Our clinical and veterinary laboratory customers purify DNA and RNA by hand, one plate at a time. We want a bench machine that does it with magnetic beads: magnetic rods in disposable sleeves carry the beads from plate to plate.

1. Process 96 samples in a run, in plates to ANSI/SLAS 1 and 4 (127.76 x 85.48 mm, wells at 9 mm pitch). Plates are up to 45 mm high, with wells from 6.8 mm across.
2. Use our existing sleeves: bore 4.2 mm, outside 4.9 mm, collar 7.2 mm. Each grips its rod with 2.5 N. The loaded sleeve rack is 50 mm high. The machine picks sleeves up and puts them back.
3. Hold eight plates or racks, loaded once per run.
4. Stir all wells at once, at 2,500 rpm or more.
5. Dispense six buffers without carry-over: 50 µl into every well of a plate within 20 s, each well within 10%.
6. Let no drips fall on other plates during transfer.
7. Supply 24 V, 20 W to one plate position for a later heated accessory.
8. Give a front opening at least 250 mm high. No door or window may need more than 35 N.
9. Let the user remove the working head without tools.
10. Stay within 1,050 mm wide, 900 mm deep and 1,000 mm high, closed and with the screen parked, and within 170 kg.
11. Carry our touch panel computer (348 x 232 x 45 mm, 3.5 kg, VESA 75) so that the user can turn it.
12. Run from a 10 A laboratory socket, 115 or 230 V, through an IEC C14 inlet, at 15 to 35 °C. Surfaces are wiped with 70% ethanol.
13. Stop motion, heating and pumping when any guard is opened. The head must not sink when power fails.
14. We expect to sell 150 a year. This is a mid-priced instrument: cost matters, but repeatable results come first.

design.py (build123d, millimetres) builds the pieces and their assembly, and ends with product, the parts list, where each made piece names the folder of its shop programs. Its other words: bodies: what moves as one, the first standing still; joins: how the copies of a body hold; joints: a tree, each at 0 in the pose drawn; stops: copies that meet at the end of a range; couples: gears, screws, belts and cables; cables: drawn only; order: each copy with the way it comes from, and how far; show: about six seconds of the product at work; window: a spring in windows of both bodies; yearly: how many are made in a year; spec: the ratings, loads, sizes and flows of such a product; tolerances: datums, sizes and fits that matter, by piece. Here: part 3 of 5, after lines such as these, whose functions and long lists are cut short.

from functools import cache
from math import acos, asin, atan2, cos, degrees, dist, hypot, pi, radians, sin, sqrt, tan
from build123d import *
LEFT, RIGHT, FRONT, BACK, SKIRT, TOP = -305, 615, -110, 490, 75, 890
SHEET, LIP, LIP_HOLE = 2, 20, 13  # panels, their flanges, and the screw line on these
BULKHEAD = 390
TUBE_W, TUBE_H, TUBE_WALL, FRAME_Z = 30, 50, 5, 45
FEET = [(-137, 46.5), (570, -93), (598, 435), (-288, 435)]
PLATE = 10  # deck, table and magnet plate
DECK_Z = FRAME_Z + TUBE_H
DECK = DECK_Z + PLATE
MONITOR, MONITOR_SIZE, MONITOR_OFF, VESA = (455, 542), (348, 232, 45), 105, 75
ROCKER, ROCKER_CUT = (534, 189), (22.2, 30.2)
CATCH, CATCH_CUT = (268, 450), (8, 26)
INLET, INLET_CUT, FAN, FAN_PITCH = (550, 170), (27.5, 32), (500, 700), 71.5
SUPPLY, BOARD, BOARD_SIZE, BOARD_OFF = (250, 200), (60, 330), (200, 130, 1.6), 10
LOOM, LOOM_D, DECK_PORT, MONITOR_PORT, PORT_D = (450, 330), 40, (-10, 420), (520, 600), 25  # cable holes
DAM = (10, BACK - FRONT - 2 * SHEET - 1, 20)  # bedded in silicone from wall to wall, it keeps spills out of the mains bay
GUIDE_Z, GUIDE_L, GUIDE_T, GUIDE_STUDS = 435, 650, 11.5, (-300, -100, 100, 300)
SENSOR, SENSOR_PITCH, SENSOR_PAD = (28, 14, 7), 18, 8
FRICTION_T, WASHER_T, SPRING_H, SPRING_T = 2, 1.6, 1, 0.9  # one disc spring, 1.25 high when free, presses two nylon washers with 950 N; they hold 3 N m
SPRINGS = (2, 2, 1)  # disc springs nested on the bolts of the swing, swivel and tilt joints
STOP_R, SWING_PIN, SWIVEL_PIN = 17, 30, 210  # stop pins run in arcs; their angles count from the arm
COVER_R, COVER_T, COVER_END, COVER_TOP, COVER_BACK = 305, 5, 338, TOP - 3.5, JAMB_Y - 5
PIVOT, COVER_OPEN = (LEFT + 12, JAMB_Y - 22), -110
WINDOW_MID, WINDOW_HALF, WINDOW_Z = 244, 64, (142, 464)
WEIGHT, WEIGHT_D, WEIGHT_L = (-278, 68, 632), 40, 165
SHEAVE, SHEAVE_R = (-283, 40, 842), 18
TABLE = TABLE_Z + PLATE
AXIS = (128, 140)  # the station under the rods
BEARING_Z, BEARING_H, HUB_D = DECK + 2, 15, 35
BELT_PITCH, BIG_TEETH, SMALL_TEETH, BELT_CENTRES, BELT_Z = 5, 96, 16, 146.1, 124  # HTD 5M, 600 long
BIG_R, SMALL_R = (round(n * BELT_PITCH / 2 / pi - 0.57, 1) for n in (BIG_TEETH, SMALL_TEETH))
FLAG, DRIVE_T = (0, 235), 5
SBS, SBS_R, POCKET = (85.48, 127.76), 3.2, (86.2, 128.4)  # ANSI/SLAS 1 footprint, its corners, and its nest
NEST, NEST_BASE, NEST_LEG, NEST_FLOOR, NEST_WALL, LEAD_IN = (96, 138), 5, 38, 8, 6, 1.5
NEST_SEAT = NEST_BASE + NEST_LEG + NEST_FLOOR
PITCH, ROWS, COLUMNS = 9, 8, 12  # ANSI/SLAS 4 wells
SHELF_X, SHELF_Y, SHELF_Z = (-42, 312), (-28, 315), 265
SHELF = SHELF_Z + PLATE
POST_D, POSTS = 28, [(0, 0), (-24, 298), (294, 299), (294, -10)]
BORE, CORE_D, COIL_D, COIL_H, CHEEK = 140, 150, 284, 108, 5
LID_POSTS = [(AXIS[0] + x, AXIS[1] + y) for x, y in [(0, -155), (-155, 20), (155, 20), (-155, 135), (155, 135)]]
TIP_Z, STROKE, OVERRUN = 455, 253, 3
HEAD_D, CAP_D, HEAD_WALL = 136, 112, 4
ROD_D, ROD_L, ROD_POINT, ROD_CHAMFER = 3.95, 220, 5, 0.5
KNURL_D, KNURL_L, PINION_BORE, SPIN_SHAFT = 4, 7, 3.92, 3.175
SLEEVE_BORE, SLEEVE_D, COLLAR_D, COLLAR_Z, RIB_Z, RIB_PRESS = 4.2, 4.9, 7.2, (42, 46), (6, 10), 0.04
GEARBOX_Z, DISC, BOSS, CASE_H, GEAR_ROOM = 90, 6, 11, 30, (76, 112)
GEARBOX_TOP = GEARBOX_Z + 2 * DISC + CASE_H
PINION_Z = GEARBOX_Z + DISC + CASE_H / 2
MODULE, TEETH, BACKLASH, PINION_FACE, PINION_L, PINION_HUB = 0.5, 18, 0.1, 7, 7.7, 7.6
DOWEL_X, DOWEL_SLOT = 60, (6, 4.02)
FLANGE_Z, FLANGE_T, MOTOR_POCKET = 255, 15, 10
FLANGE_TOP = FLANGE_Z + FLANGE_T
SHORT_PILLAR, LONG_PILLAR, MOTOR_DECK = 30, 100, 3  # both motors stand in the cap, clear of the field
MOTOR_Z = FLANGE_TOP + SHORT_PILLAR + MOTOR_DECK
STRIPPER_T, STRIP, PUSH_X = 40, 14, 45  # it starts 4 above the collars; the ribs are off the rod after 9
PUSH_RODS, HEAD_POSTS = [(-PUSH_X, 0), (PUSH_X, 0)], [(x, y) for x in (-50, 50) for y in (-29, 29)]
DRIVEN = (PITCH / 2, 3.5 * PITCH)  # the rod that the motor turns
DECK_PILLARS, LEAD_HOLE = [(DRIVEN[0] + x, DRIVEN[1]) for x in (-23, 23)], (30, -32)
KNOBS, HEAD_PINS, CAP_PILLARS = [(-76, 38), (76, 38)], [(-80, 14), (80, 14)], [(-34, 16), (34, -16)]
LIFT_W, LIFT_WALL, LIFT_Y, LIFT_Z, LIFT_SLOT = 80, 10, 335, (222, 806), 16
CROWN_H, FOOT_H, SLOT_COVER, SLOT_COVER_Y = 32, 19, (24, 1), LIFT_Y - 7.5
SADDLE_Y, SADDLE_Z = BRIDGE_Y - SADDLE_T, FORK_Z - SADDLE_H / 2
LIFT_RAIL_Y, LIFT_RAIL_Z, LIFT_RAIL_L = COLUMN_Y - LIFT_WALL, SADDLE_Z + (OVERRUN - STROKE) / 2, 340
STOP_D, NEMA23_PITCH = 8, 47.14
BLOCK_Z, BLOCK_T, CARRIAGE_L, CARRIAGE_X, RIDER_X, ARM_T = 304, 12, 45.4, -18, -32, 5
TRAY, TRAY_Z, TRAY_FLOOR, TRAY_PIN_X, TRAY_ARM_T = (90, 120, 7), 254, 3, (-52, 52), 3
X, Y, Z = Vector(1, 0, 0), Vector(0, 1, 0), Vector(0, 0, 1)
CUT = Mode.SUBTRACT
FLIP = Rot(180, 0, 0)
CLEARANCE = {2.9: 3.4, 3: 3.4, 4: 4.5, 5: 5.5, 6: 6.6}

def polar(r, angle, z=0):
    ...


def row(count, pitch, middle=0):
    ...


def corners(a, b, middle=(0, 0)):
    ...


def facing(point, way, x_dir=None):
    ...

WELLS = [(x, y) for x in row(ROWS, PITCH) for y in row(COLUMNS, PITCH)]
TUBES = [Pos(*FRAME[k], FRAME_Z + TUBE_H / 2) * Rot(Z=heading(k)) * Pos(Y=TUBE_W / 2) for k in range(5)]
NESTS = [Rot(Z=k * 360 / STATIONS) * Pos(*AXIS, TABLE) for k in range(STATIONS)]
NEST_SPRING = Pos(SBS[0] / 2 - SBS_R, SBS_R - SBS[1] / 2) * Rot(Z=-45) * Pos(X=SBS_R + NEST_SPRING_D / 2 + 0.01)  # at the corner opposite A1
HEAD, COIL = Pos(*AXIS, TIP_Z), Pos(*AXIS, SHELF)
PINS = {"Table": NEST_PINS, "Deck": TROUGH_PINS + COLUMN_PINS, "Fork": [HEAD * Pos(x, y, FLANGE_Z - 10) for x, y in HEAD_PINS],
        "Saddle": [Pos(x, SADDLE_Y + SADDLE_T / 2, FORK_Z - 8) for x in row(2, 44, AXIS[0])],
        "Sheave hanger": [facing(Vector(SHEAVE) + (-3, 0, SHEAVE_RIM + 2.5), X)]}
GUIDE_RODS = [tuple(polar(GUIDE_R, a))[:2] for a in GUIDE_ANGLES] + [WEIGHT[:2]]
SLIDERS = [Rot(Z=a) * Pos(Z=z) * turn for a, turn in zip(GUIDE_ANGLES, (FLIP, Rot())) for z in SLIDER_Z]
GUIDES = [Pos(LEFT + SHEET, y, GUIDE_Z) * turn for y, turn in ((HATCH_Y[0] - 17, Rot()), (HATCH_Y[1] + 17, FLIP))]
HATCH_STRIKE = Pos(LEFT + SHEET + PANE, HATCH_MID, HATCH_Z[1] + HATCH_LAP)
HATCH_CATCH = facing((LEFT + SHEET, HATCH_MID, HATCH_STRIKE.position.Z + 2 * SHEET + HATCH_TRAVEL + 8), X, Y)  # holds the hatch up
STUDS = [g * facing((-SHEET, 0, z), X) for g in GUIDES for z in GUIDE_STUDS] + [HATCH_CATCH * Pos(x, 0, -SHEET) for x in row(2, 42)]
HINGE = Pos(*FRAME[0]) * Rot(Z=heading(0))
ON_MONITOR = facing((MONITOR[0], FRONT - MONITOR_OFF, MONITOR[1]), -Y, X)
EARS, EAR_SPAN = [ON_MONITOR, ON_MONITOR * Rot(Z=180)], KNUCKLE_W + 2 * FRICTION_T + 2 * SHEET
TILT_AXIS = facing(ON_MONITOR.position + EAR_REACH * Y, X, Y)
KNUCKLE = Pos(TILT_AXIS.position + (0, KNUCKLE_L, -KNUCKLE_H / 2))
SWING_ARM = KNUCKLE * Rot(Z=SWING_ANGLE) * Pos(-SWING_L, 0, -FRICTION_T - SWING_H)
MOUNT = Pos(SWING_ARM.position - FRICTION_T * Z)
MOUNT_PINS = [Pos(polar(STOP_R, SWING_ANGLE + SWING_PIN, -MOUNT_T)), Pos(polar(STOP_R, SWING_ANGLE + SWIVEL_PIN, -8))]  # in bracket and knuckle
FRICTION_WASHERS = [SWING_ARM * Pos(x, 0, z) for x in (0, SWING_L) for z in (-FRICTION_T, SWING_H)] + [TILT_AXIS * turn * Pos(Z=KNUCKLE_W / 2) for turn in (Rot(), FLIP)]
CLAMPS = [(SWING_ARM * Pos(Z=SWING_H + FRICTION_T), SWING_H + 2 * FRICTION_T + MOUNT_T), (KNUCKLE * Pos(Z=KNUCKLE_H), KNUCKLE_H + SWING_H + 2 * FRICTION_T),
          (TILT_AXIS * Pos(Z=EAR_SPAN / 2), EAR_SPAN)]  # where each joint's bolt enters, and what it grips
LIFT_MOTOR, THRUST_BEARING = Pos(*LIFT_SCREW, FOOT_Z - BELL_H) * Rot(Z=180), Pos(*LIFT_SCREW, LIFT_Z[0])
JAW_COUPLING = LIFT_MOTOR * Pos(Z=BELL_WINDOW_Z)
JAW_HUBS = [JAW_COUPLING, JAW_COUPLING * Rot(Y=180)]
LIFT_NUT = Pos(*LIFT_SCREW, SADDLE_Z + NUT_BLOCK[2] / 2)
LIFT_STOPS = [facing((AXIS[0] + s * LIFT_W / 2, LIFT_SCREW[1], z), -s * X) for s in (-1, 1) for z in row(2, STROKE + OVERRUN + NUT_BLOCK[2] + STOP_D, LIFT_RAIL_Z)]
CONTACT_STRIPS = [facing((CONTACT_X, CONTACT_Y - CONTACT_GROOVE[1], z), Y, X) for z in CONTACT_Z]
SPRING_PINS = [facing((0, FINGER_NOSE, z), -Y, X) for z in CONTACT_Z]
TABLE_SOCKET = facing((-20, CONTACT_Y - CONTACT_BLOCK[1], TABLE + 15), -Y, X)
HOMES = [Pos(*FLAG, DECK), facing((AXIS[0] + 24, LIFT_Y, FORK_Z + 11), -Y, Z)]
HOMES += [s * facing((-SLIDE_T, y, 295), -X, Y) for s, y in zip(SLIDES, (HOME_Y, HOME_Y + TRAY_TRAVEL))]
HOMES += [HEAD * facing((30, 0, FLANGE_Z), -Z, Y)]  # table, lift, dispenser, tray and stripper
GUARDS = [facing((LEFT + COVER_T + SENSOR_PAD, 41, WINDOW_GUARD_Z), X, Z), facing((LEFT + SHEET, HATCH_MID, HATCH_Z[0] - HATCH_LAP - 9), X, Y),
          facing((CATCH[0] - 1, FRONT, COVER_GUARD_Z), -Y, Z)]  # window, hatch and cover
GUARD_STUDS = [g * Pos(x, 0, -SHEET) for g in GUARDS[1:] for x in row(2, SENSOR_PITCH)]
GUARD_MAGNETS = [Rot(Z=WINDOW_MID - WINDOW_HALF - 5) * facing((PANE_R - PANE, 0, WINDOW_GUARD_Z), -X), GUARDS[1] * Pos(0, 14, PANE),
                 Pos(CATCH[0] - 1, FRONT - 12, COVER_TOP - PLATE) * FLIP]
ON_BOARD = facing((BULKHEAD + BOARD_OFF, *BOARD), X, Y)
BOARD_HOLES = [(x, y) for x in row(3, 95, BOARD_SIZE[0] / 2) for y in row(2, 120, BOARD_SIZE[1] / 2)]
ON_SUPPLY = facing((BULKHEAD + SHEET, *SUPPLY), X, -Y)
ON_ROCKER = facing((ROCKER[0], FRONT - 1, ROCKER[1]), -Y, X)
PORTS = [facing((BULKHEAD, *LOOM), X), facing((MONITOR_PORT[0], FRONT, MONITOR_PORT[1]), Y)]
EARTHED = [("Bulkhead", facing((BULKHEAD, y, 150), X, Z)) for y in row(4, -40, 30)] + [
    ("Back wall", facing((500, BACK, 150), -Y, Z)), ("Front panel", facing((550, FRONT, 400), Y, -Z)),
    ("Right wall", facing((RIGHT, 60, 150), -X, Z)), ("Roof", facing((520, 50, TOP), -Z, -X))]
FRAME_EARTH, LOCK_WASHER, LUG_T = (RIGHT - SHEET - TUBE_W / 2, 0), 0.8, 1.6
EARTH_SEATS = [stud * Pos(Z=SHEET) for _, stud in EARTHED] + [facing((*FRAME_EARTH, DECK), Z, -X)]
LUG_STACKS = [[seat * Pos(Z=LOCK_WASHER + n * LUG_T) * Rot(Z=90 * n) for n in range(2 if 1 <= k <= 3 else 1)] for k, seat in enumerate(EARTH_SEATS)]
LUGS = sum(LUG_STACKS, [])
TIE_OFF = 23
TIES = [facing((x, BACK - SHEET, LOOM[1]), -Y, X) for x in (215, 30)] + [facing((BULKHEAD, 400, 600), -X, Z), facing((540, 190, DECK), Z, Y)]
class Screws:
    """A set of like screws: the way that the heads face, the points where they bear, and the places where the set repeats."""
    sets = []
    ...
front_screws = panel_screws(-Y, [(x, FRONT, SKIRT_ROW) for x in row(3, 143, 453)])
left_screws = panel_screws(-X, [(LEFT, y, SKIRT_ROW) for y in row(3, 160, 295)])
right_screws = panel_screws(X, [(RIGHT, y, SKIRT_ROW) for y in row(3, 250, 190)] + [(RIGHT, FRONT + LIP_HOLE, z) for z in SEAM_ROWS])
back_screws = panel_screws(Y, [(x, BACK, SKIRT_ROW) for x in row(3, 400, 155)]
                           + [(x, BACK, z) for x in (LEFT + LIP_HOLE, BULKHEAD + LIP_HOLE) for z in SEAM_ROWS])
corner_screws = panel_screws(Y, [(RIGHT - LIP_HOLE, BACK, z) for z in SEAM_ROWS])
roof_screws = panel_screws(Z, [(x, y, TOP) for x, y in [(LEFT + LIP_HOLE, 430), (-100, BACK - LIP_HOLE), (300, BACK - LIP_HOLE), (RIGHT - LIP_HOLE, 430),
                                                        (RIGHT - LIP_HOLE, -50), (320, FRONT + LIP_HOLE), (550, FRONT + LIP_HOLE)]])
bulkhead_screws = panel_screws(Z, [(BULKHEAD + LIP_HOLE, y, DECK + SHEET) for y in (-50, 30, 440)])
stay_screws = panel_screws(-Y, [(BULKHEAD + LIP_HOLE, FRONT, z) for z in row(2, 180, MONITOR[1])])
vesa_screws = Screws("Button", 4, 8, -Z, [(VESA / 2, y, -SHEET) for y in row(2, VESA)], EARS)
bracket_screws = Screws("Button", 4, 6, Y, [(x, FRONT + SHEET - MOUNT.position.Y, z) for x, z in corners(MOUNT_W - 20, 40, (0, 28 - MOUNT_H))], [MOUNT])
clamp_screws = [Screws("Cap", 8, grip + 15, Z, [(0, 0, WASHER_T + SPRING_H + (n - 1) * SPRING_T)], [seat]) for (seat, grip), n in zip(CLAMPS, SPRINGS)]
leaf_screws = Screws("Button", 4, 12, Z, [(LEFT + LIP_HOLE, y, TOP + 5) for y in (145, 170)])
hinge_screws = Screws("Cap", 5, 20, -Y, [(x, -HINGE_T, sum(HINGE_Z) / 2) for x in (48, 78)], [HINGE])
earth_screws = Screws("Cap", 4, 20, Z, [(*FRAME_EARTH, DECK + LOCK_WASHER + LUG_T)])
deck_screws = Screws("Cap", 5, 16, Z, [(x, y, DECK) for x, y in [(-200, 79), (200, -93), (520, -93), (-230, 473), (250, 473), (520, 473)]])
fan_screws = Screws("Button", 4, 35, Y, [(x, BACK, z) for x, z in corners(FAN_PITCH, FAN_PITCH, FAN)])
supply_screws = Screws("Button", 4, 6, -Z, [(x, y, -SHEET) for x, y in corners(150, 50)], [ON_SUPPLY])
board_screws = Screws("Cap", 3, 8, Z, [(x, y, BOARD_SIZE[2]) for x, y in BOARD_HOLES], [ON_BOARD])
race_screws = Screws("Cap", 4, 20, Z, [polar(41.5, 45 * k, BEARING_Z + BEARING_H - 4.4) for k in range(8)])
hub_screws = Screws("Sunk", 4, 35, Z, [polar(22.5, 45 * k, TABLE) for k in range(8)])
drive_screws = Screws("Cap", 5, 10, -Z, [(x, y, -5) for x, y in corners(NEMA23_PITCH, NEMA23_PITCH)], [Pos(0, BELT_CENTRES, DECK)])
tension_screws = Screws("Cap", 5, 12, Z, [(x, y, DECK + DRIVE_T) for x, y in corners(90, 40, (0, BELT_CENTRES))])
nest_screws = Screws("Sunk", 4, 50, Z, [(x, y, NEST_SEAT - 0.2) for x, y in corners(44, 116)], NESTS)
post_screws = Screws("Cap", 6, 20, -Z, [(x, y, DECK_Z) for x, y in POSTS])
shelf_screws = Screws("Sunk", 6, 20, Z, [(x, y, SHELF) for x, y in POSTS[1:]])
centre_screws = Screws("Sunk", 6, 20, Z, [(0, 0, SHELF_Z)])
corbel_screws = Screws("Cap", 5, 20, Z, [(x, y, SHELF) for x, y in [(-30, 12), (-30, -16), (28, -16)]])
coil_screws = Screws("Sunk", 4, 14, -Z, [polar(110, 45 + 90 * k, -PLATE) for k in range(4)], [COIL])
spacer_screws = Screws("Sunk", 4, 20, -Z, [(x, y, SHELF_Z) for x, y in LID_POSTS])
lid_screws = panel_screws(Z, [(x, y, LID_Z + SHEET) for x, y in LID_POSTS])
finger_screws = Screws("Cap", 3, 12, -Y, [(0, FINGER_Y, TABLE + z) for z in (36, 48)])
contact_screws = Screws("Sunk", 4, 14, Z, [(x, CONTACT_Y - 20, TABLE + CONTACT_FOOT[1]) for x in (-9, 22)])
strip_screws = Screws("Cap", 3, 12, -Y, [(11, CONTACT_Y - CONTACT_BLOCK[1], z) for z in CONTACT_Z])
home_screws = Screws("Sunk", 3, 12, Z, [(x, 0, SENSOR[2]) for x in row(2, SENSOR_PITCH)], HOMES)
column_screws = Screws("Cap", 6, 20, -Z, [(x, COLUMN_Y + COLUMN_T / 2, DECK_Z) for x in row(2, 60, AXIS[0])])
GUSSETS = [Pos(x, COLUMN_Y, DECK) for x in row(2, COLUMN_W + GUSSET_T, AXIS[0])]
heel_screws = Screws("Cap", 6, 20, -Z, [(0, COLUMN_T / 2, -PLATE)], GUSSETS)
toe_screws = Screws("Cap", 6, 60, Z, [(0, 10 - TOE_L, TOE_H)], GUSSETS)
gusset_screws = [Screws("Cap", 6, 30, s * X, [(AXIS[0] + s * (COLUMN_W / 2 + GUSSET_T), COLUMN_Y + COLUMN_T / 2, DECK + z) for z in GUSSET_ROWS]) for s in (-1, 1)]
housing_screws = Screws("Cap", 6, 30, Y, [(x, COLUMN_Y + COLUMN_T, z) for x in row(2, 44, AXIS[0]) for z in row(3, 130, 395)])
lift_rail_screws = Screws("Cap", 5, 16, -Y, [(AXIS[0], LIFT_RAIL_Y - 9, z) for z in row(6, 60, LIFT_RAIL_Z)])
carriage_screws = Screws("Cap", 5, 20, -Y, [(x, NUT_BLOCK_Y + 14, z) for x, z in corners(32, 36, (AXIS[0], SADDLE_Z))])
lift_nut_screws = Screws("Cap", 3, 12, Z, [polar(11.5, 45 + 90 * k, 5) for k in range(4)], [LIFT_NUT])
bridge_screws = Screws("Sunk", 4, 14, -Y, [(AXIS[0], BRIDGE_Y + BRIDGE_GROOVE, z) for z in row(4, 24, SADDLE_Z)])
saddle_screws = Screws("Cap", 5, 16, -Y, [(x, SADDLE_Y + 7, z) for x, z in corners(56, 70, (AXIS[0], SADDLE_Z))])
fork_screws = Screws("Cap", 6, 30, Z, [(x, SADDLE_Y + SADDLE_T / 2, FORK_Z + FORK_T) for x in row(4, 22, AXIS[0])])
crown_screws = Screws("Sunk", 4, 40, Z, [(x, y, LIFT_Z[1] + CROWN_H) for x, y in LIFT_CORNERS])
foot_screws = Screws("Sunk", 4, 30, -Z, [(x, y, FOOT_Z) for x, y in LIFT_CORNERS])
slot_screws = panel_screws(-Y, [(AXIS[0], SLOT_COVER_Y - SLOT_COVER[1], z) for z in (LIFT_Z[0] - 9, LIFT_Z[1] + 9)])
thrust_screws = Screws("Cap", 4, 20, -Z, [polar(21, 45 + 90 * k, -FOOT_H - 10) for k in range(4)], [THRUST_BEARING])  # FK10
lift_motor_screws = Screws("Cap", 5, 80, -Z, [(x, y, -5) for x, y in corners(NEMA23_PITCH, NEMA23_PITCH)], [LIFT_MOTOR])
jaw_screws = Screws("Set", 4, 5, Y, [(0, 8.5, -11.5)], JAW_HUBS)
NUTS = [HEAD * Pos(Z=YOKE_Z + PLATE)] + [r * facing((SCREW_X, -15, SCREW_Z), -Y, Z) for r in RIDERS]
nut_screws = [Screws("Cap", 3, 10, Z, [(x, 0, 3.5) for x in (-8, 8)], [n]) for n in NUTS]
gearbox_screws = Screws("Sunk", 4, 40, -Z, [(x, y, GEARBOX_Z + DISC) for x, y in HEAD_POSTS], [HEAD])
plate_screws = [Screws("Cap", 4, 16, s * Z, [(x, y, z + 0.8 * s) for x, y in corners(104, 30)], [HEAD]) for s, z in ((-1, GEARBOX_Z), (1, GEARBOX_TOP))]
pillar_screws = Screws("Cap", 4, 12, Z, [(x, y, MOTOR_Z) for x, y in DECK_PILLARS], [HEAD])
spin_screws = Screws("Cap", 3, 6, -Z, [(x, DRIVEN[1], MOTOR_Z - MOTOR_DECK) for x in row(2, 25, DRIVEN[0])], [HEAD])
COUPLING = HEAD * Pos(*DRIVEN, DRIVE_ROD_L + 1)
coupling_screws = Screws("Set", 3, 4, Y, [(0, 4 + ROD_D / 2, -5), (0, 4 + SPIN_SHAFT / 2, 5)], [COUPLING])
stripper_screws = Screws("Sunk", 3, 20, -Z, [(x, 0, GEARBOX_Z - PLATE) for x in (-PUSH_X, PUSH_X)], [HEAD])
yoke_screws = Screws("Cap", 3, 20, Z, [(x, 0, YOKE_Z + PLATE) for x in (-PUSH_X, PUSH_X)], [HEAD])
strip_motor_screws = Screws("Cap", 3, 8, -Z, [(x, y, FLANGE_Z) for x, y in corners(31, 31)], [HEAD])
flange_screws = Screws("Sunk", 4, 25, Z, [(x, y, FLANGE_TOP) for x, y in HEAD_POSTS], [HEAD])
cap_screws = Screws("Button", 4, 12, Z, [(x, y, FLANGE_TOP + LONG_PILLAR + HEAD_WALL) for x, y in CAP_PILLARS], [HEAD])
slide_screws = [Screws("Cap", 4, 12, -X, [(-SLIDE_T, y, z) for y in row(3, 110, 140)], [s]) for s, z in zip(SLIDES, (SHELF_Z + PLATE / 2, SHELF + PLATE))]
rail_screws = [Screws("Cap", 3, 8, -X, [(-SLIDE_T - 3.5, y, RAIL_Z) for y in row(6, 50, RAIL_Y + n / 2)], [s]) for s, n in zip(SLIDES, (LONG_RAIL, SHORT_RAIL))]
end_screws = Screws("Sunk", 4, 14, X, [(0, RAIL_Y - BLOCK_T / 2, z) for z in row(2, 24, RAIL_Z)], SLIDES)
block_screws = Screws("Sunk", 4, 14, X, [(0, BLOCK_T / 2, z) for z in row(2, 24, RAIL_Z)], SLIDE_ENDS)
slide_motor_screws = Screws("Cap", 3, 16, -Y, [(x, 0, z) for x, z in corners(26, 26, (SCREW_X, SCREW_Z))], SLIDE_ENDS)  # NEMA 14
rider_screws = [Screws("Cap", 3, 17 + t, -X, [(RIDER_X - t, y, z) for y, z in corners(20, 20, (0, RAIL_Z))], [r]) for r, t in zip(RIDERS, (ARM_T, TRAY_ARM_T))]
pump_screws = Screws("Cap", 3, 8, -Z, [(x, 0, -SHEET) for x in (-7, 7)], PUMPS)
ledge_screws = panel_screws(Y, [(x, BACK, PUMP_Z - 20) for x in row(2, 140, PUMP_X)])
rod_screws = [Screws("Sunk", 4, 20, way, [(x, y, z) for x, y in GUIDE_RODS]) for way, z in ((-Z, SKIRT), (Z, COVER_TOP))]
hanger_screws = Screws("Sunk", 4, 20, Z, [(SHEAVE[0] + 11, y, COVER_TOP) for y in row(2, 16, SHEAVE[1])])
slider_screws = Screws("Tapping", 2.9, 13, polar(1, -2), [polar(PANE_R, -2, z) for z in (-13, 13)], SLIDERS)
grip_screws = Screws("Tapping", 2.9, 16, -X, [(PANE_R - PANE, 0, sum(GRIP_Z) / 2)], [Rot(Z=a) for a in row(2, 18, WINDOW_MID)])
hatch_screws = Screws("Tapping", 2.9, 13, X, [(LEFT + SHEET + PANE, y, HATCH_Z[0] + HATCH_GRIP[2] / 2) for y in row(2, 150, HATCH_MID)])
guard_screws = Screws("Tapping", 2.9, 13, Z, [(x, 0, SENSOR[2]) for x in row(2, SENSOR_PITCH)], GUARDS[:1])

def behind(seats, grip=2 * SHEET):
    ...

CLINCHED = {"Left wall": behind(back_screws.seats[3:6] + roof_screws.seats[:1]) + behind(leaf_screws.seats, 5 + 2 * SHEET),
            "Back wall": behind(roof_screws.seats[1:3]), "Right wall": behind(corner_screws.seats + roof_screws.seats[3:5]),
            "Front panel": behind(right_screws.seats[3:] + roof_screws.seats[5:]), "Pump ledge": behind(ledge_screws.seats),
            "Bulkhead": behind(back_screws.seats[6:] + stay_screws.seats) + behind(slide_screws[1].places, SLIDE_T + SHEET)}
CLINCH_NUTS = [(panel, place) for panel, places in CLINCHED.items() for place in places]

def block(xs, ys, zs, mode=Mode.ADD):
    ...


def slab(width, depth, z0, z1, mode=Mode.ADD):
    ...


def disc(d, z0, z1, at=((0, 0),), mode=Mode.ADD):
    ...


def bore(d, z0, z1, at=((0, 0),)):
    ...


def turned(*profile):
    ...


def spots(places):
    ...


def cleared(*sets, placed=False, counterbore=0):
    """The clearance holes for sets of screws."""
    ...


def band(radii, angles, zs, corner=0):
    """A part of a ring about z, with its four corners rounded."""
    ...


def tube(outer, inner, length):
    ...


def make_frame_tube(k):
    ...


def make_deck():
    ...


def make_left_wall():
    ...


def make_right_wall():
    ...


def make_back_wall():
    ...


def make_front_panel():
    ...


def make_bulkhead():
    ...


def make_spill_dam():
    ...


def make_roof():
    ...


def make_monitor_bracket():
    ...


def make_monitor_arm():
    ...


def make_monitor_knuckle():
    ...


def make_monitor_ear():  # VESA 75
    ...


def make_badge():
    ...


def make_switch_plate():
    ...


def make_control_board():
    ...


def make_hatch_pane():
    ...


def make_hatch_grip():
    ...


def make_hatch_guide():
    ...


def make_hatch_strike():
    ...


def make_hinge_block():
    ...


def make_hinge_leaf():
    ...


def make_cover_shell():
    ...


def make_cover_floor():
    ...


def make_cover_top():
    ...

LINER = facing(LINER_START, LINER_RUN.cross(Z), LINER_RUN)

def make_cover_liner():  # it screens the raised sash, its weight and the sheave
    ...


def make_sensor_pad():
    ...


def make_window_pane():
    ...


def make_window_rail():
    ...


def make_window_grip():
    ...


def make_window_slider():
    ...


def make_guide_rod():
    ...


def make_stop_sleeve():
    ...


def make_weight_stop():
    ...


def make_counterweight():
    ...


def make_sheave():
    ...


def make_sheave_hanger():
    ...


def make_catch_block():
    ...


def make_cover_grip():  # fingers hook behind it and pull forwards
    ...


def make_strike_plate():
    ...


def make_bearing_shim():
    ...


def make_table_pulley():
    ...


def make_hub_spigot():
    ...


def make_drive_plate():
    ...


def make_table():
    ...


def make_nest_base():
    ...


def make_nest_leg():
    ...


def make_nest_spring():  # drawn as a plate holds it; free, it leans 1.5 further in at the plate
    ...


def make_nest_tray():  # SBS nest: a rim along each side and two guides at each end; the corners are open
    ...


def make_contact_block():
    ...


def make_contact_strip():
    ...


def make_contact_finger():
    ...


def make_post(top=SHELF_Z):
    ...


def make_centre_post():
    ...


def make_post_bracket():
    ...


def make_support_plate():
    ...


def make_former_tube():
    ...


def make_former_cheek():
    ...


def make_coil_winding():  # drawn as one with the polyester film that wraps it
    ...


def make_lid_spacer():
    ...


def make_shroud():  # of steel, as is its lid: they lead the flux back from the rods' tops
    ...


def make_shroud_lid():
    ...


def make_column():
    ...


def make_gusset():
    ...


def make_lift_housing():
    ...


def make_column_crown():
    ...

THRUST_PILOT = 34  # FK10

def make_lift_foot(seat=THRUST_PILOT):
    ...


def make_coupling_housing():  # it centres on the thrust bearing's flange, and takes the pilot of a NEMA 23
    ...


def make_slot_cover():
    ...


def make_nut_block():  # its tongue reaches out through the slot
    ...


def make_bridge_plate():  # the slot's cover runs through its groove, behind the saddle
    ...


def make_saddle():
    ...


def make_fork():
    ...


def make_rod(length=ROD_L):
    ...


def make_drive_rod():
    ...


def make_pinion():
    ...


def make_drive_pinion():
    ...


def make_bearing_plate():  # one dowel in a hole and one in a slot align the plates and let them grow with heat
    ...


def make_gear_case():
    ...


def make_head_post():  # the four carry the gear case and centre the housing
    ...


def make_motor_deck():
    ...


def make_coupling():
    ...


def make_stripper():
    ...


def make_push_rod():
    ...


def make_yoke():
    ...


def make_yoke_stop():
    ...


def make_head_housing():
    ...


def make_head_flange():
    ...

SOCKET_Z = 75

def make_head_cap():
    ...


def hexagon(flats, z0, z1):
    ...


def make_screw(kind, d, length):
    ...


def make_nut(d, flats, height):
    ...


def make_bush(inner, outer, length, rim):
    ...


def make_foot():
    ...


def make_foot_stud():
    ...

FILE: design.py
def make_pillar(length):
    with BuildPart() as p:
        add(hexagon(7, 0, length))
        bore(4, length - 12, length)
        disc(4, -10, 0)
    return p.part


def make_shoulder_screw():
    with BuildPart() as p:
        disc(10, -9.5, -5)
        disc(5.95, -5, 5)
        disc(5, 5, 14.5)
        add(hexagon(3, -9.5, -7), mode=CUT)
    return p.part


def make_star_knob():
    with BuildPart() as p:
        disc(32, 10, 21)
        bore(10, 10, 21, [tuple(polar(18, 60 * k))[:2] for k in range(6)])
        disc(12, 0, 10)
        disc(6, -30, 0)
    return p.part


def make_outer_race():
    with BuildPart() as p:
        disc(95, BEARING_Z, BEARING_Z + BEARING_H)
        bore(66.1, BEARING_Z, BEARING_Z + BEARING_H)
        cleared(race_screws, counterbore=8)
    return p.part


def make_inner_race():
    with BuildPart() as p:
        disc(66, BEARING_Z, BEARING_Z + BEARING_H)
        bore(HUB_D, BEARING_Z, BEARING_Z + BEARING_H)
        bore(4, BEARING_Z, BEARING_Z + BEARING_H, spots(hub_screws.seats))
    return p.part


def make_nema23():
    with BuildPart() as p:
        slab(56.4, 56.4, -56, 0)
        with Locations(*corners(56.4, 56.4)):
            slab(19, 19, -56, -5, CUT)
        disc(38.1, 0, 1.6)
        bore(8.1, -20, 2)
        bore(5.1, -5, 0, spots(drive_screws.seats))
    return p.part


def make_nema23_shaft():
    with BuildPart() as p:
        add(make_shaft(24))
        block((-4, 4), (3.5, 4), (9, 24), CUT)
    return p.part


def make_motor_pulley():
    with BuildPart() as p:
        disc(18, -10, -1.5)
        disc(30, -1.5, -0.5)
        disc(2 * SMALL_R, -0.5, 9.5)
        disc(30, 9.5, 10.5)
        bore(8, -10, 10.5)
        with Locations(*pulley_screws.seats):
            bore(4, -8, 1)
    return p.part


MOTOR_PULLEY = Pos(0, BELT_CENTRES, BELT_Z)
pulley_screws = Screws("Set", 4, 5, Y, [(0, 8.5, -6)], [MOTOR_PULLEY])


def make_belt():  # its teeth are left off
    lean = degrees(asin((BIG_R - SMALL_R) / BELT_CENTRES))
    with BuildPart() as p:
        with BuildSketch():
            for grow, mode in ((1.7, Mode.ADD), (0, CUT)):
                big = [polar(BIG_R + grow, a) for a in (lean, 270, 180 - lean)]
                small = [polar(SMALL_R + grow, a) + BELT_CENTRES * Y for a in (lean, 90, 180 - lean)]
                with BuildLine():
                    ThreePointArc(*big)
                    ThreePointArc(*small)
                    Line(big[0], small[0])
                    Line(big[2], small[2])
                make_face(mode=mode)
        extrude(amount=9, dir=Z)
    return p.part


def make_stepper(side, length, pitch):
    with BuildPart() as p:
        slab(side, side, -length, 0)
        chamfer(p.edges().filter_by(Axis.Z), 4.5)
        disc(22, 0, 2)
        bore(8.1, -20, 2)
        bore(3, -4.5, 0, corners(pitch, pitch))
    return p.part


def make_shaft(length, d=8):
    with BuildPart() as p:
        disc(d, -19.9, length)
    return p.part


def make_lead_nut():
    with BuildPart() as p:
        disc(22, 0, 3.5)
        disc(10.2, -10, 5)
        bore(8, -10, 5)
        bore(3.5, 0, 3.5, [(-8, 0), (8, 0), (0, -8), (0, 8)])
    return p.part


LIFT_THREAD = LIFT_Z[1] - LIFT_Z[0] - 4


def make_lift_spindle():
    with BuildPart() as p:
        disc(8, -49, LIFT_THREAD + 4 + BLOCK_T)
        disc(10, -37.5, 0)
        disc(12, 0, LIFT_THREAD)
        block((-4, 4), (-4, -3.5), (-49, -38), CUT)
    return p.part


def make_lift_nut():
    with BuildPart() as p:
        disc(30, 0, 5)
        disc(16, -20, 0)
        bore(12, -20, 5)
        cleared(lift_nut_screws)
    return p.part


def make_thrust_housing():
    with BuildPart() as p:
        disc(52, -FOOT_H - 10, -FOOT_H)
        slab(42, 42, -FOOT_H - 10, -FOOT_H, Mode.INTERSECT)
        disc(THRUST_PILOT, -FOOT_H, -2)
        bore(17.1, -FOOT_H - 10, 0)
        cleared(thrust_screws)
    return p.part


def jaws(reach):
    return [band((6, 12.5), row(2, 50, a), (-6, reach)) for a in (45, 225)]


def make_jaw_hub():
    with BuildPart() as p:
        disc(25, -17, -6)
        add(jaws(5))
        bore(8, -17, -6)
        with Locations(*jaw_screws.seats):
            bore(4, -8, 5)
    return p.part


def make_jaw_spider():
    with BuildPart() as p:
        disc(24.8, -6, 6)
        with PolarLocations(0, 2, angular_range=180):
            add(jaws(6), mode=CUT)
        bore(8.5, -6, 6)
    return p.part


def make_rail(length, width, height, holes, screw, seat):
    with BuildPart() as p:
        slab(length, width, 0, height)
        with Locations((0, -width / 2), (0, width / 2)):
            slab(length, 2, height - 4, height - 2, CUT)  # ball tracks
        bore(screw + 0.5, 0, height, [(x, 0) for x in holes])
        bore(1.5 * screw + 1.5, seat, height, [(x, 0) for x in holes])
    return p.part


def make_carriage(length, width, height, rail_w, rail_h, pitch, screw):
    with BuildPart() as p:
        slab(length, width, 3, height)
        slab(length, rail_w + 0.06, rail_h - 2.03, rail_h + 0.03, CUT)
        slab(length, rail_w - 1.94, 0, rail_h, CUT)
        slab(length, rail_w + 0.06, 0, rail_h - 3.97, CUT)
        bore(screw, height - screw - 0.8, height, corners(*pitch))
    return p.part


def make_spin_motor():
    with BuildPart() as p:
        disc(35.8, -57, 0)
        disc(13, 0, 4.5)
        bore(3.22, -20, 4.5)
        bore(3, -4, 0, [(-12.5, 0), (12.5, 0)])
        with Locations((-13, 0), (13, 0)):
            slab(0.5, 4, -63, -57)
    return p.part


def make_pump():
    with BuildPart() as p:
        slab(24, 24, 0, 28)
        disc(22, 28, 60)
        chamfer(p.edges().sort_by(Axis.Z)[-1], 3)
        disc(3.6, 60, 70, [(0, -4.5), (0, 4.5)])
        bore(3, 0, 7, [(-7, 0), (7, 0)])
    return p.part


def make_inlet_port():  # M6 port with a flat floor
    return turned((0.9, -3.5), (2, -3.5), (2, 0), (4.5, 0), (4.5, 10), (3, 10), (3, 3), (0.9, 3))


def make_check_valve():  # its disc is left out
    return turned((0.9, 3), (3, 3), (3, 11), (5.5, 13), (5.5, 26), (3, 29), (1.5, 29), (1.5, 33), (1.9, 33), (1.4, 37), (0.9, 37))


def make_wall_barb():
    return turned((0.9, -12), (1.4, -12), (1.9, -8), (1.5, -8), (1.5, -5), (2.5, -5), (2.5, 0), (4.5, 0), (4.5, 3), (1.5, 3), (1.5, 6), (1.9, 6), (1.4, 10), (0.9, 10))


def make_sensor(screws):
    with BuildPart() as p:
        slab(*SENSOR[:2], 0, SENSOR[2])
        cleared(screws)
    return p.part


def make_spring_pin():  # its spring lies inside; free, the plunger stands 1 further out
    with BuildPart() as p:
        disc(2, 0, 4)
        fillet(p.edges().sort_by(Axis.Z)[-1], 0.95)
        disc(4, 0, 0.5)
        disc(3, -7, 0)
        disc(1.5, -10, -7)
    return p.part


def make_socket_insert():  # drawn as one with its contacts
    contacts = [tuple(polar(1.7, 30 + 120 * k))[:2] for k in range(3)]
    with BuildPart() as p:
        disc(8, -10, -4)
        disc(5.4, -4, 2.5)
        disc(1.4, -15, -10, contacts)
        bore(1, -4, 2.5, contacts)
    return p.part


def make_box(width, depth, height):
    with BuildPart() as p:
        slab(width, depth, 0, height)
    return p.part

def make_snap_in(cut, rim, depth, panel):
    """The body of a panel part: a rim on z = 0, and two barbs behind the panel."""
    with BuildPart() as p:
        slab(cut[0] + 3, cut[1] + 3, 0, rim)
        slab(cut[0] - 0.2, cut[1] - 0.2, -depth, 0)
        with BuildSketch(Plane.YZ):
            Polygon((-cut[1] / 2 - 0.5, -panel), (-cut[1] / 2 + 0.1, -panel - 6), (cut[1] / 2 - 0.1, -panel - 6), (cut[1] / 2 + 0.5, -panel), align=None)
        extrude(amount=cut[0] / 5, both=True)
    return p.part


def make_catch_magnet():
    with BuildPart() as p:
        add(make_snap_in(CATCH_CUT, 1, 14, SHEET))
        with Locations((-2.5, 0), (2.5, 0)):
            slab(1.2, 20, 0, 2)  # pole plates
    return p.part


def make_hatch_catch():
    with BuildPart() as p:
        slab(50, 14, 0, GUIDE_T)
        slab(28, 14, 0, 20)
        for z in (11, 16):
            block((-10, 10), (-8, 0), row(2, 1.2, z))  # pole plates
        bore(CLEARANCE[3], 0, GUIDE_T, spots(HATCH_CATCH.inverse() * stud for stud in STUDS[-2:]))
    return p.part


def make_earth_lug():
    with BuildPart() as p:
        disc(8, 0, LUG_T)
        block((0, 7), (-2.1, 2.1), (0, LUG_T))
        block((7, 14), (-2.1, 2.1), (0, 4.2))
        bore(4.3, 0, LUG_T)
    return p.part


def make_cable_tie():  # all are drawn with one size of loop
    with BuildPart() as p:
        slab(25, 25, 0, 3)
        slab(5, 8, 0, TIE_OFF)
        with Locations(facing((0, 0, TIE_OFF), X)):
            disc(22, -2.5, 2.5)
            bore(20, -2.5, 2.5)
    return p.part


def make_switch_housing():
    with BuildPart() as p:
        add(make_snap_in(ROCKER_CUT, 2.2, 17, SHEET + 1))
        slab(18.2, 27, -6, 3, CUT)
        with Locations(*corners(11, 10)):
            slab(6.3, 0.8, -26, -17)
    return p.part


def make_switch_rocker():
    with BuildPart() as p:
        with BuildSketch(Plane.YZ):
            Polygon((-12.5, -2), (12.5, 0), (11.5, 7), (0, 3.5), (-12.5, 3), align=None)
        extrude(amount=9, both=True)
    return p.part


def make_mains_inlet():
    with BuildPart() as p:
        add(make_snap_in(INLET_CUT, 3, 24, SHEET))
        with Locations((0, 5)):
            slab(24, 16, -14, 3, CUT)
            with Locations((-7, -2), (7, -2), (0, 2)):
                slab(2, 4, -32, -1)
    return p.part


def make_supply():
    with BuildPart() as p:
        slab(225, 124, 0, 41)
        block((95.5, 113), (-62, 62), (22, 41), CUT)  # the terminals' step
        bore(4, 0, 5, corners(150, 50))
    return p.part


def make_fan():
    with BuildPart() as p:
        slab(80, 80, 0, 25)
        bore(76, 0, 25)
        bore(4.3, 0, 25, corners(FAN_PITCH, FAN_PITCH))
        disc(35, 0, 23)
        slab(78, 4, 0, 3)
        slab(4, 78, 0, 3)
        with Locations((0, 0, 14)), PolarLocations(26, 7):
            Box(20, 18, 1, rotation=(40, 0, 0))
    return p.part


def make_grommet(hole, inner, t):
    r = hole / 2
    return turned((inner / 2, -2), (r + 2, -2), (r + 2, 0), (r, 0), (r, t), (r + 2, t), (r + 2, t + 2), (inner / 2, t + 2))


def make_head_socket():  # drawn as one with its plug
    return turned((0, -15), (8, -15), (8, 0), (10, 0), (10, 4), (7.5, 4), (7.5, 40), (0, 40))


SCREEN, SCREEN_UP = (322, 194), 8


def make_monitor():
    with BuildPart() as p:
        slab(*MONITOR_SIZE[:2], 0, MONITOR_SIZE[2])
        chamfer(p.edges().group_by(Axis.Z)[0], 20)
        fillet(p.edges().group_by(Axis.Z)[-1], 2)
        with Locations((0, SCREEN_UP)):
            slab(SCREEN[0] + 3, SCREEN[1] + 3, MONITOR_SIZE[2] - 3, MONITOR_SIZE[2] - 1.2, CUT)
            slab(SCREEN[0] - 4, SCREEN[1] - 4, MONITOR_SIZE[2] - 3, MONITOR_SIZE[2], CUT)
        bore(4, 0, 10, corners(VESA, VESA))
    return p.part


def make_sleeve():  # its funnel finds the rod's point within 2.6; three ribs grip the rod with about 2.5 N
    inner, outer, rim, (low, top) = SLEEVE_BORE / 2, SLEEVE_D / 2, COLLAR_D / 2, COLLAR_Z
    with BuildPart() as p:
        add(turned((0, -0.2), (0.45, -0.2), (inner, ROD_POINT), (inner, top - 3), (3, top), (rim, top), (rim, low), (outer, low), (outer, ROD_POINT), (0.7, -0.7), (0, -0.7)))
        with PolarLocations(0, 3):
            block(((ROD_D - RIB_PRESS) / 2, inner + 0.1), row(2, 0.5), RIB_Z)
    return p.part


def make_labware(height, well, square=False):  # ANSI/SLAS 1, 2 and 4
    with BuildPart() as p:
        with BuildSketch():
            RectangleRounded(*SBS, SBS_R)
        extrude(amount=2.41)
        with BuildSketch():
            RectangleRounded(82, 124, 2)
        extrude(amount=height)
        with BuildSketch(Plane.XY.offset(2)), Locations(*WELLS):
            Rectangle(well, well) if square else Circle(well / 2)
        extrude(amount=height, mode=CUT)
    return p.part


def at(places, piece):
    return [place * piece for place in places]


def screws(kind, d, length):
    return [place * make_screw(kind, d, length) for s in Screws.sets if (s.kind, s.d, s.length) == (kind, d, length) for place in s.places]


def phase(x, y):
    return round((x + y) / PITCH) % 2 * 180 / TEETH


IDLERS = [w for w in WELLS if w != DRIVEN]
ON_CATCH = facing((CATCH[0], FRONT, CATCH[1]), -Y, X)
ON_INLET = facing((INLET[0], BACK, INLET[1]), Y, -X)
STRIP_MOTOR, SPIN_MOTOR = HEAD * Pos(Z=FLANGE_TOP - MOTOR_POCKET) * FLIP, HEAD * Pos(*DRIVEN, MOTOR_Z) * FLIP
TABLE_MOTOR = Pos(0, BELT_CENTRES, DECK)
CUT_OUT = COIL * Pos(polar(110, 45, 2 * CHEEK + COIL_H))
HEAD_SOCKET = HEAD * facing((CAP_D / 2, 0, FLANGE_TOP + SOCKET_Z), X)
SOCKET_NUT = HEAD * facing((sqrt((CAP_D / 2 - HEAD_WALL) ** 2 - 11 ** 2), 0, FLANGE_TOP + SOCKET_Z), -X, Y)  # its corners bear on the wall
LAMP = Pos(240, 60, SHELF_Z - 3)
ON_TRAY = Pos(*AXIS, TRAY_Z) * Rot(Z=180)
RACK_H = TIP_Z - STROKE + COLLAR_Z[0] - TABLE - NEST_SEAT  # at full stroke the rack holds the collars up to their seat

if __name__ == "__main__":
    assembly = Compound(children=[
        TUBES[0] * make_frame_tube(0),  # Slant tube-1
        TUBES[1] * make_frame_tube(1),  # Front tube-1
        TUBES[2] * make_frame_tube(2),  # Right tube-1
        TUBES[3] * make_frame_tube(3),  # Back tube-1
        TUBES[4] * make_frame_tube(4),  # Left tube-1
        *at([Pos(x, y, FRAME_Z) for x, y in FEET], make_bush(10, 13, 18, 17)),  # Rivet nut
        *at([Pos(x, y, FRAME_Z - 6) for x, y in FEET], make_nut(10, 16, 5)),  # Lock nut
        *at([Pos(x, y) for x, y in FEET], make_foot_stud()),  # Foot stud
        *at([Pos(x, y) for x, y in FEET], make_foot()),  # Foot
        Pos() * make_deck(),  # Deck-1
        Pos() * make_left_wall(),  # Left wall-1
        Pos() * make_right_wall(),  # Right wall-1
        Pos() * make_back_wall(),  # Back wall-1
        Pos() * make_front_panel(),  # Front panel-1
        Pos() * make_bulkhead(),  # Bulkhead-1
        Pos(BULKHEAD - DAM[0] / 2, (FRONT + BACK) / 2, DECK) * make_spill_dam(),  # Spill dam-1
        Pos() * make_roof(),  # Roof-1
        MOUNT * make_monitor_bracket(),  # Monitor bracket-1
        SWING_ARM * make_monitor_arm(),  # Monitor arm-1
        KNUCKLE * make_monitor_knuckle(),  # Monitor knuckle-1
        *at(EARS, make_monitor_ear()),  # Monitor ear
        *at([MOUNT * MOUNT_PINS[0], KNUCKLE * MOUNT_PINS[1]], tube(6, 0, 16)),  # Mount pin
        TILT_AXIS * Pos(STOP_R, 0, -EAR_SPAN / 2) * tube(4, 0, EAR_SPAN),  # Tilt pin-1
        *at(FRICTION_WASHERS, tube(24, 8.4, FRICTION_T)),  # Friction washer
        *at([place for seat, grip in CLAMPS for place in [seat] + behind([seat], grip)], tube(16, 8.4, WASHER_T)),  # Mount washer
        *at([seat * Pos(Z=WASHER_T + n * SPRING_T) for n in (0, 1) for (seat, _), count in zip(CLAMPS, SPRINGS) if n < count], turned((8, 0), (8, SPRING_T), (4.1, SPRING_H), (4.1, SPRING_H - SPRING_T))),  # Disc spring
        *at([place for seat, grip in CLAMPS for place in behind([seat], grip + WASHER_T)], make_nut(8, 13, 9.2)),  # Mount nut
        ON_MONITOR * make_monitor(),  # Monitor-1
        ON_MONITOR * Pos(0, SCREEN_UP, MONITOR_SIZE[2] - 3) * make_box(*SCREEN, 1.5),  # Screen-1
        facing((485.5, FRONT, 851), -Y, X) * make_badge(),  # Badge-1
        ON_ROCKER * make_switch_plate(),  # Switch plate-1
        ON_ROCKER * make_switch_housing(),  # Switch housing-1
        ON_ROCKER * make_switch_rocker(),  # Switch rocker-1
        ON_CATCH * make_catch_magnet(),  # Catch magnet-1
        ON_INLET * make_mains_inlet(),  # Mains inlet-1
        ON_SUPPLY * make_supply(),  # Power supply-1
        ON_BOARD * make_control_board(),  # Control board-1
        *at([ON_BOARD * Pos(x, y, -BOARD_OFF) for x, y in BOARD_HOLES], tube(4.2, 3, BOARD_OFF)),  # Board standoff
        facing((FAN[0], BACK - SHEET, FAN[1]), -Y, X) * make_fan(),  # Fan-1
        PORTS[0] * make_grommet(LOOM_D, 32, SHEET),  # Loom grommet-1
        PORTS[1] * make_grommet(PORT_D, 19, SHEET),  # Grommet-1
        Pos(*DECK_PORT, DECK_Z) * make_grommet(PORT_D, 19, PLATE),  # Deck grommet-1
        *at(TIES, make_cable_tie()),  # Cable tie
        *at(HOMES, make_sensor(home_screws)),  # Sensor
        *at(GUARDS, make_sensor(guard_screws)),  # Guard sensor
        GUARDS[0] * make_sensor_pad(),  # Sensor pad-1
        *at(GUARD_MAGNETS, tube(6, 0, 3)),  # Guard magnet
        *at([place for _, place in CLINCH_NUTS], turned((2, -0.9), (2.7, -0.9), (2.7, 0), (3.95, 0), (3.95, 2), (2, 2))),  # Clinch nut
        *at(behind(fan_screws.seats, SHEET + 25), make_nut(4, 7, 5)),  # Fan nut
        Pos() * make_hatch_pane(),  # Hatch pane-1
        Pos() * make_hatch_grip(),  # Hatch grip-1
        *at(GUIDES, make_hatch_guide()),  # Hatch guide
        HATCH_STRIKE * make_hatch_strike(),  # Hatch strike-1
        HATCH_CATCH * make_hatch_catch(),  # Hatch catch-1
        *at(STUDS + GUARD_STUDS, tube(3, 0, 18)),  # Stud
        *at([s * Pos(Z=SHEET + GUIDE_T) for s in STUDS] + [s * Pos(Z=SHEET + SENSOR[2]) for s in GUARD_STUDS], make_nut(3, 5.5, 2.4)),  # Stud nut
        *at([place for _, place in EARTHED], tube(4, 0, 12)),  # Earth stud
        *at(EARTH_SEATS, tube(8, 4.3, LOCK_WASHER)),  # Earth lock washer
        *at(LUGS, make_earth_lug()),  # Earth lug
        *at([lugs[-1] * Pos(Z=LUG_T) for lugs in LUG_STACKS[:-1]], make_nut(4, 7, 3.2)),  # Earth nut
        HINGE * make_hinge_block(),  # Hinge block-1
        Pos() * make_hinge_leaf(),  # Hinge leaf-1
        *at([Pos(*PIVOT, SKIRT - 9), Pos(*PIVOT, TOP - 11)], tube(6, 0, 16)),  # Pivot pin
        *at([Pos(*PIVOT, SKIRT), Pos(*PIVOT, COVER_TOP) * FLIP], make_bush(6.06, 8, 9, 11)),  # Pivot bush
        Pos() * make_cover_shell(),  # Cover shell-1
        Pos() * make_cover_floor(),  # Cover floor-1
        Pos() * make_cover_top(),  # Cover top-1
        LINER * make_cover_liner(),  # Cover liner-1
        Pos() * make_catch_block(),  # Catch block-1
        Pos() * make_cover_grip(),  # Cover grip-1
        ON_CATCH * Pos(Z=2) * make_strike_plate(),  # Strike plate-1
        *at([Pos(x, y, SKIRT + PLATE) for x, y in GUIDE_RODS], make_guide_rod()),  # Guide rod
        *at([Pos(x, y, SKIRT + PLATE) for x, y in GUIDE_RODS[:2]], make_stop_sleeve()),  # Stop sleeve
        Pos(*GUIDE_RODS[2], SKIRT + PLATE) * make_weight_stop(),  # Weight stop-1
        Pos(WEIGHT) * make_counterweight(),  # Counterweight-1
        Pos() * make_sheave_hanger(),  # Sheave hanger-1
        facing(SHEAVE, X) * make_sheave(),  # Sheave-1
        facing(SHEAVE, X) * make_shoulder_screw(),  # Shoulder screw-1
        Pos() * make_window_pane(),  # Window pane-1
        Pos() * make_window_rail(),  # Window rail-1
        Rot(Z=WINDOW_MID) * make_window_grip(),  # Window grip-1
        *at(SLIDERS, make_window_slider()),  # Window slider
        Pos() * make_bearing_shim(),  # Bearing shim-1
        Pos() * make_outer_race(),  # Outer ring-1
        Pos() * make_inner_race(),  # Inner ring-1
        Pos() * make_table_pulley(),  # Table pulley-1
        TABLE_MOTOR * make_drive_plate(),  # Drive plate-1
        TABLE_MOTOR * make_nema23(),  # Table motor-1
        TABLE_MOTOR * make_nema23_shaft(),  # Table motor shaft-1
        MOTOR_PULLEY * make_motor_pulley(),  # Motor pulley-1
        Pos(Z=BELT_Z) * make_belt(),  # Belt-1
        Pos() * make_table(),  # Table-1
        Pos(Z=BEARING_Z + 1) * make_hub_spigot(),  # Hub spigot-1
        Pos(*FLAG, TABLE - 32) * tube(6, 0, 32),  # Home pin-1
        *at(sum(PINS.values(), []), tube(4, 0, 16)),  # Locating pin
        *at(NESTS, make_nest_base()),  # Nest base
        *at([s * Pos(Z=NEST_BASE - NEST_SEAT + 0.2) for s in nest_screws.places], make_nest_leg()),  # Nest leg
        *at(NESTS, make_nest_tray()),  # Nest tray
        *at([n * NEST_SPRING for n in NESTS], make_nest_spring()),  # Nest spring
        NESTS[0] * Pos(Z=NEST_SEAT) * make_labware(44, 8, square=True),  # Deep-well plate-1
        NESTS[1] * Pos(Z=NEST_SEAT) * make_labware(RACK_H, SLEEVE_D + 0.7),  # Sleeve rack-1
        *at([NESTS[1] * Pos(x, y, NEST_SEAT + RACK_H - COLLAR_Z[0]) for x, y in WELLS], make_sleeve()),  # Sleeve
        NESTS[5] * Pos(Z=NEST_SEAT) * make_labware(14.35, 6.8),  # Elution plate-1
        Pos(Z=DECK) * make_centre_post(),  # Centre post-1
        Pos() * make_post_bracket(),  # Post bracket-1
        *at([Pos(x, y, DECK) for x, y in POSTS[1:]], make_post()),  # Post
        Pos() * make_contact_block(),  # Contact block-1
        *at(CONTACT_STRIPS, make_contact_strip()),  # Contact strip
        TABLE_SOCKET * turned((4, -12), (5, -12), (5, 0), (6.5, 0), (6.5, 3), (4, 3)),  # Table socket-1
        TABLE_SOCKET * make_socket_insert(),  # Socket insert-1
        Pos() * make_contact_finger(),  # Contact finger-1
        *at(SPRING_PINS, make_spring_pin()),  # Contact pin
        Pos() * make_support_plate(),  # Support plate-1
        LAMP * make_box(10, 100, 3),  # LED strip-1
        COIL * make_former_tube(),  # Former tube-1
        *at([COIL, COIL * Pos(Z=CHEEK + COIL_H)], make_former_cheek()),  # Former cheek
        COIL * Pos(Z=CHEEK) * make_coil_winding(),  # Coil winding-1
        CUT_OUT * turned((0, -3.5), (2, -3.5), (2, 0), (8, 0), (8, 11), (0, 11)),  # Thermal cut-out-1
        *at([Pos(x, y, SHELF) for x, y in LID_POSTS], make_lid_spacer()),  # Lid spacer
        Pos(*AXIS) * make_shroud(),  # Shroud-1
        Pos() * make_shroud_lid(),  # Shroud lid-1
        Pos() * make_column(),  # Column-1
        *at(GUSSETS, make_gusset()),  # Gusset
        Pos() * make_column_crown(),  # Column crown-1
        Pos() * make_lift_housing(),  # Lift housing-1
        Pos() * make_lift_foot(),  # Lift foot-1
        Pos() * make_slot_cover(),  # Slot cover-1
        *at(LIFT_STOPS, tube(STOP_D, 0, 20)),  # Stop pin
        facing((AXIS[0], LIFT_RAIL_Y, LIFT_RAIL_Z), -Y, Z) * make_rail(LIFT_RAIL_L, 20, 17.5, row(6, 60), 5, 9),  # Lift rail-1

        facing((AXIS[0], LIFT_RAIL_Y, SADDLE_Z), -Y, Z) * make_carriage(77.5, 44, 30, 20, 17.5, (36, 32), 5),  # Lift carriage-1
        LIFT_MOTOR * make_coupling_housing(),  # Coupling housing-1
        LIFT_MOTOR * make_nema23(),  # Lift motor-1
        LIFT_MOTOR * make_nema23_shaft(),  # Lift motor shaft-1
        *at(JAW_HUBS, make_jaw_hub()),  # Jaw hub
        JAW_COUPLING * make_jaw_spider(),  # Jaw spider-1
        THRUST_BEARING * make_thrust_housing(),  # Thrust bearing-1
        THRUST_BEARING * turned((5, -31), (8.5, -31), (8.5, 0), (5, 0)),  # Thrust bearing rings-1
        THRUST_BEARING * Pos(Z=-36) * make_nut(10, 16, 5),  # Spindle lock nut-1
        THRUST_BEARING * make_lift_spindle(),  # Lift spindle-1
        LIFT_NUT * make_lift_nut(),  # Lift nut-1
        Pos() * make_nut_block(),  # Nut block-1
        Pos() * make_bridge_plate(),  # Bridge plate-1
        Pos() * make_saddle(),  # Saddle-1
        Pos() * make_fork(),  # Fork-1
        *at(NUTS, make_lead_nut()),  # Lead nut
        *at([HEAD * Pos(x, y, FLANGE_TOP) for x, y in KNOBS], make_star_knob()),  # Star knob
        *at([HEAD * Pos(Z=GEARBOX_Z), HEAD * Pos(Z=GEARBOX_TOP) * FLIP], make_bearing_plate()),  # Bearing plate
        HEAD * make_gear_case(),  # Gear case-1
        *at([HEAD * Pos(x, 0, PINION_Z - 20) for x in (-DOWEL_X, DOWEL_X)], tube(4, 0, 40)),  # Case dowel
        *at([place * Pos(Z=-0.8) for s in plate_screws for place in s.places], tube(9, 4.3, 0.8)),  # Washer
        *at([HEAD * Pos(x, y) for x, y in IDLERS], make_rod()),  # Rod
        HEAD * Pos(*DRIVEN) * make_drive_rod(),  # Drive rod-1
        *at([HEAD * Pos(x, y, PINION_Z) * Rot(Z=phase(x, y)) for x, y in IDLERS], make_pinion()),  # Pinion
        HEAD * Pos(*DRIVEN, PINION_Z) * Rot(Z=phase(*DRIVEN)) * make_drive_pinion(),  # Drive pinion-1
        COUPLING * make_coupling(),  # Coupling-1
        *at([HEAD * Pos(x, y, GEARBOX_TOP - DISC) for x, y in HEAD_POSTS], make_head_post()),  # Head post
        *at([HEAD * Pos(x, y, FLANGE_TOP) for x, y in DECK_PILLARS], make_pillar(SHORT_PILLAR)),  # Short pillar
        HEAD * make_motor_deck(),  # Motor deck-1
        SPIN_MOTOR * make_spin_motor(),  # Spin motor-1
        SPIN_MOTOR * make_shaft(13, SPIN_SHAFT),  # Spin motor shaft-1
        *at([HEAD * Pos(x, y, FLANGE_TOP) for x, y in CAP_PILLARS], make_pillar(LONG_PILLAR)),  # Long pillar
        HEAD * make_stripper(),  # Stripper-1
        *at([HEAD * Pos(x, 0, GEARBOX_Z) for x in (-PUSH_X, PUSH_X)], make_push_rod()),  # Push rod
        HEAD * make_yoke(),  # Yoke-1
        *at([HEAD * Pos(x, y, GEARBOX_TOP + STRIP) for x, y in PUSH_RODS], make_yoke_stop()),  # Yoke stop
        HEAD * Pos(Z=GEARBOX_TOP) * make_head_housing(),  # Head housing-1
        HEAD * make_head_flange(),  # Head flange-1
        STRIP_MOTOR * make_stepper(42.3, 40, 31),  # Stripper motor-1
        STRIP_MOTOR * make_shaft(40),  # Stripper spindle-1
        HEAD * Pos(Z=FLANGE_TOP) * make_head_cap(),  # Head cap-1
        HEAD_SOCKET * make_head_socket(),  # Head socket-1
        SOCKET_NUT * make_nut(16, 19, 2.8),  # Socket nut-1
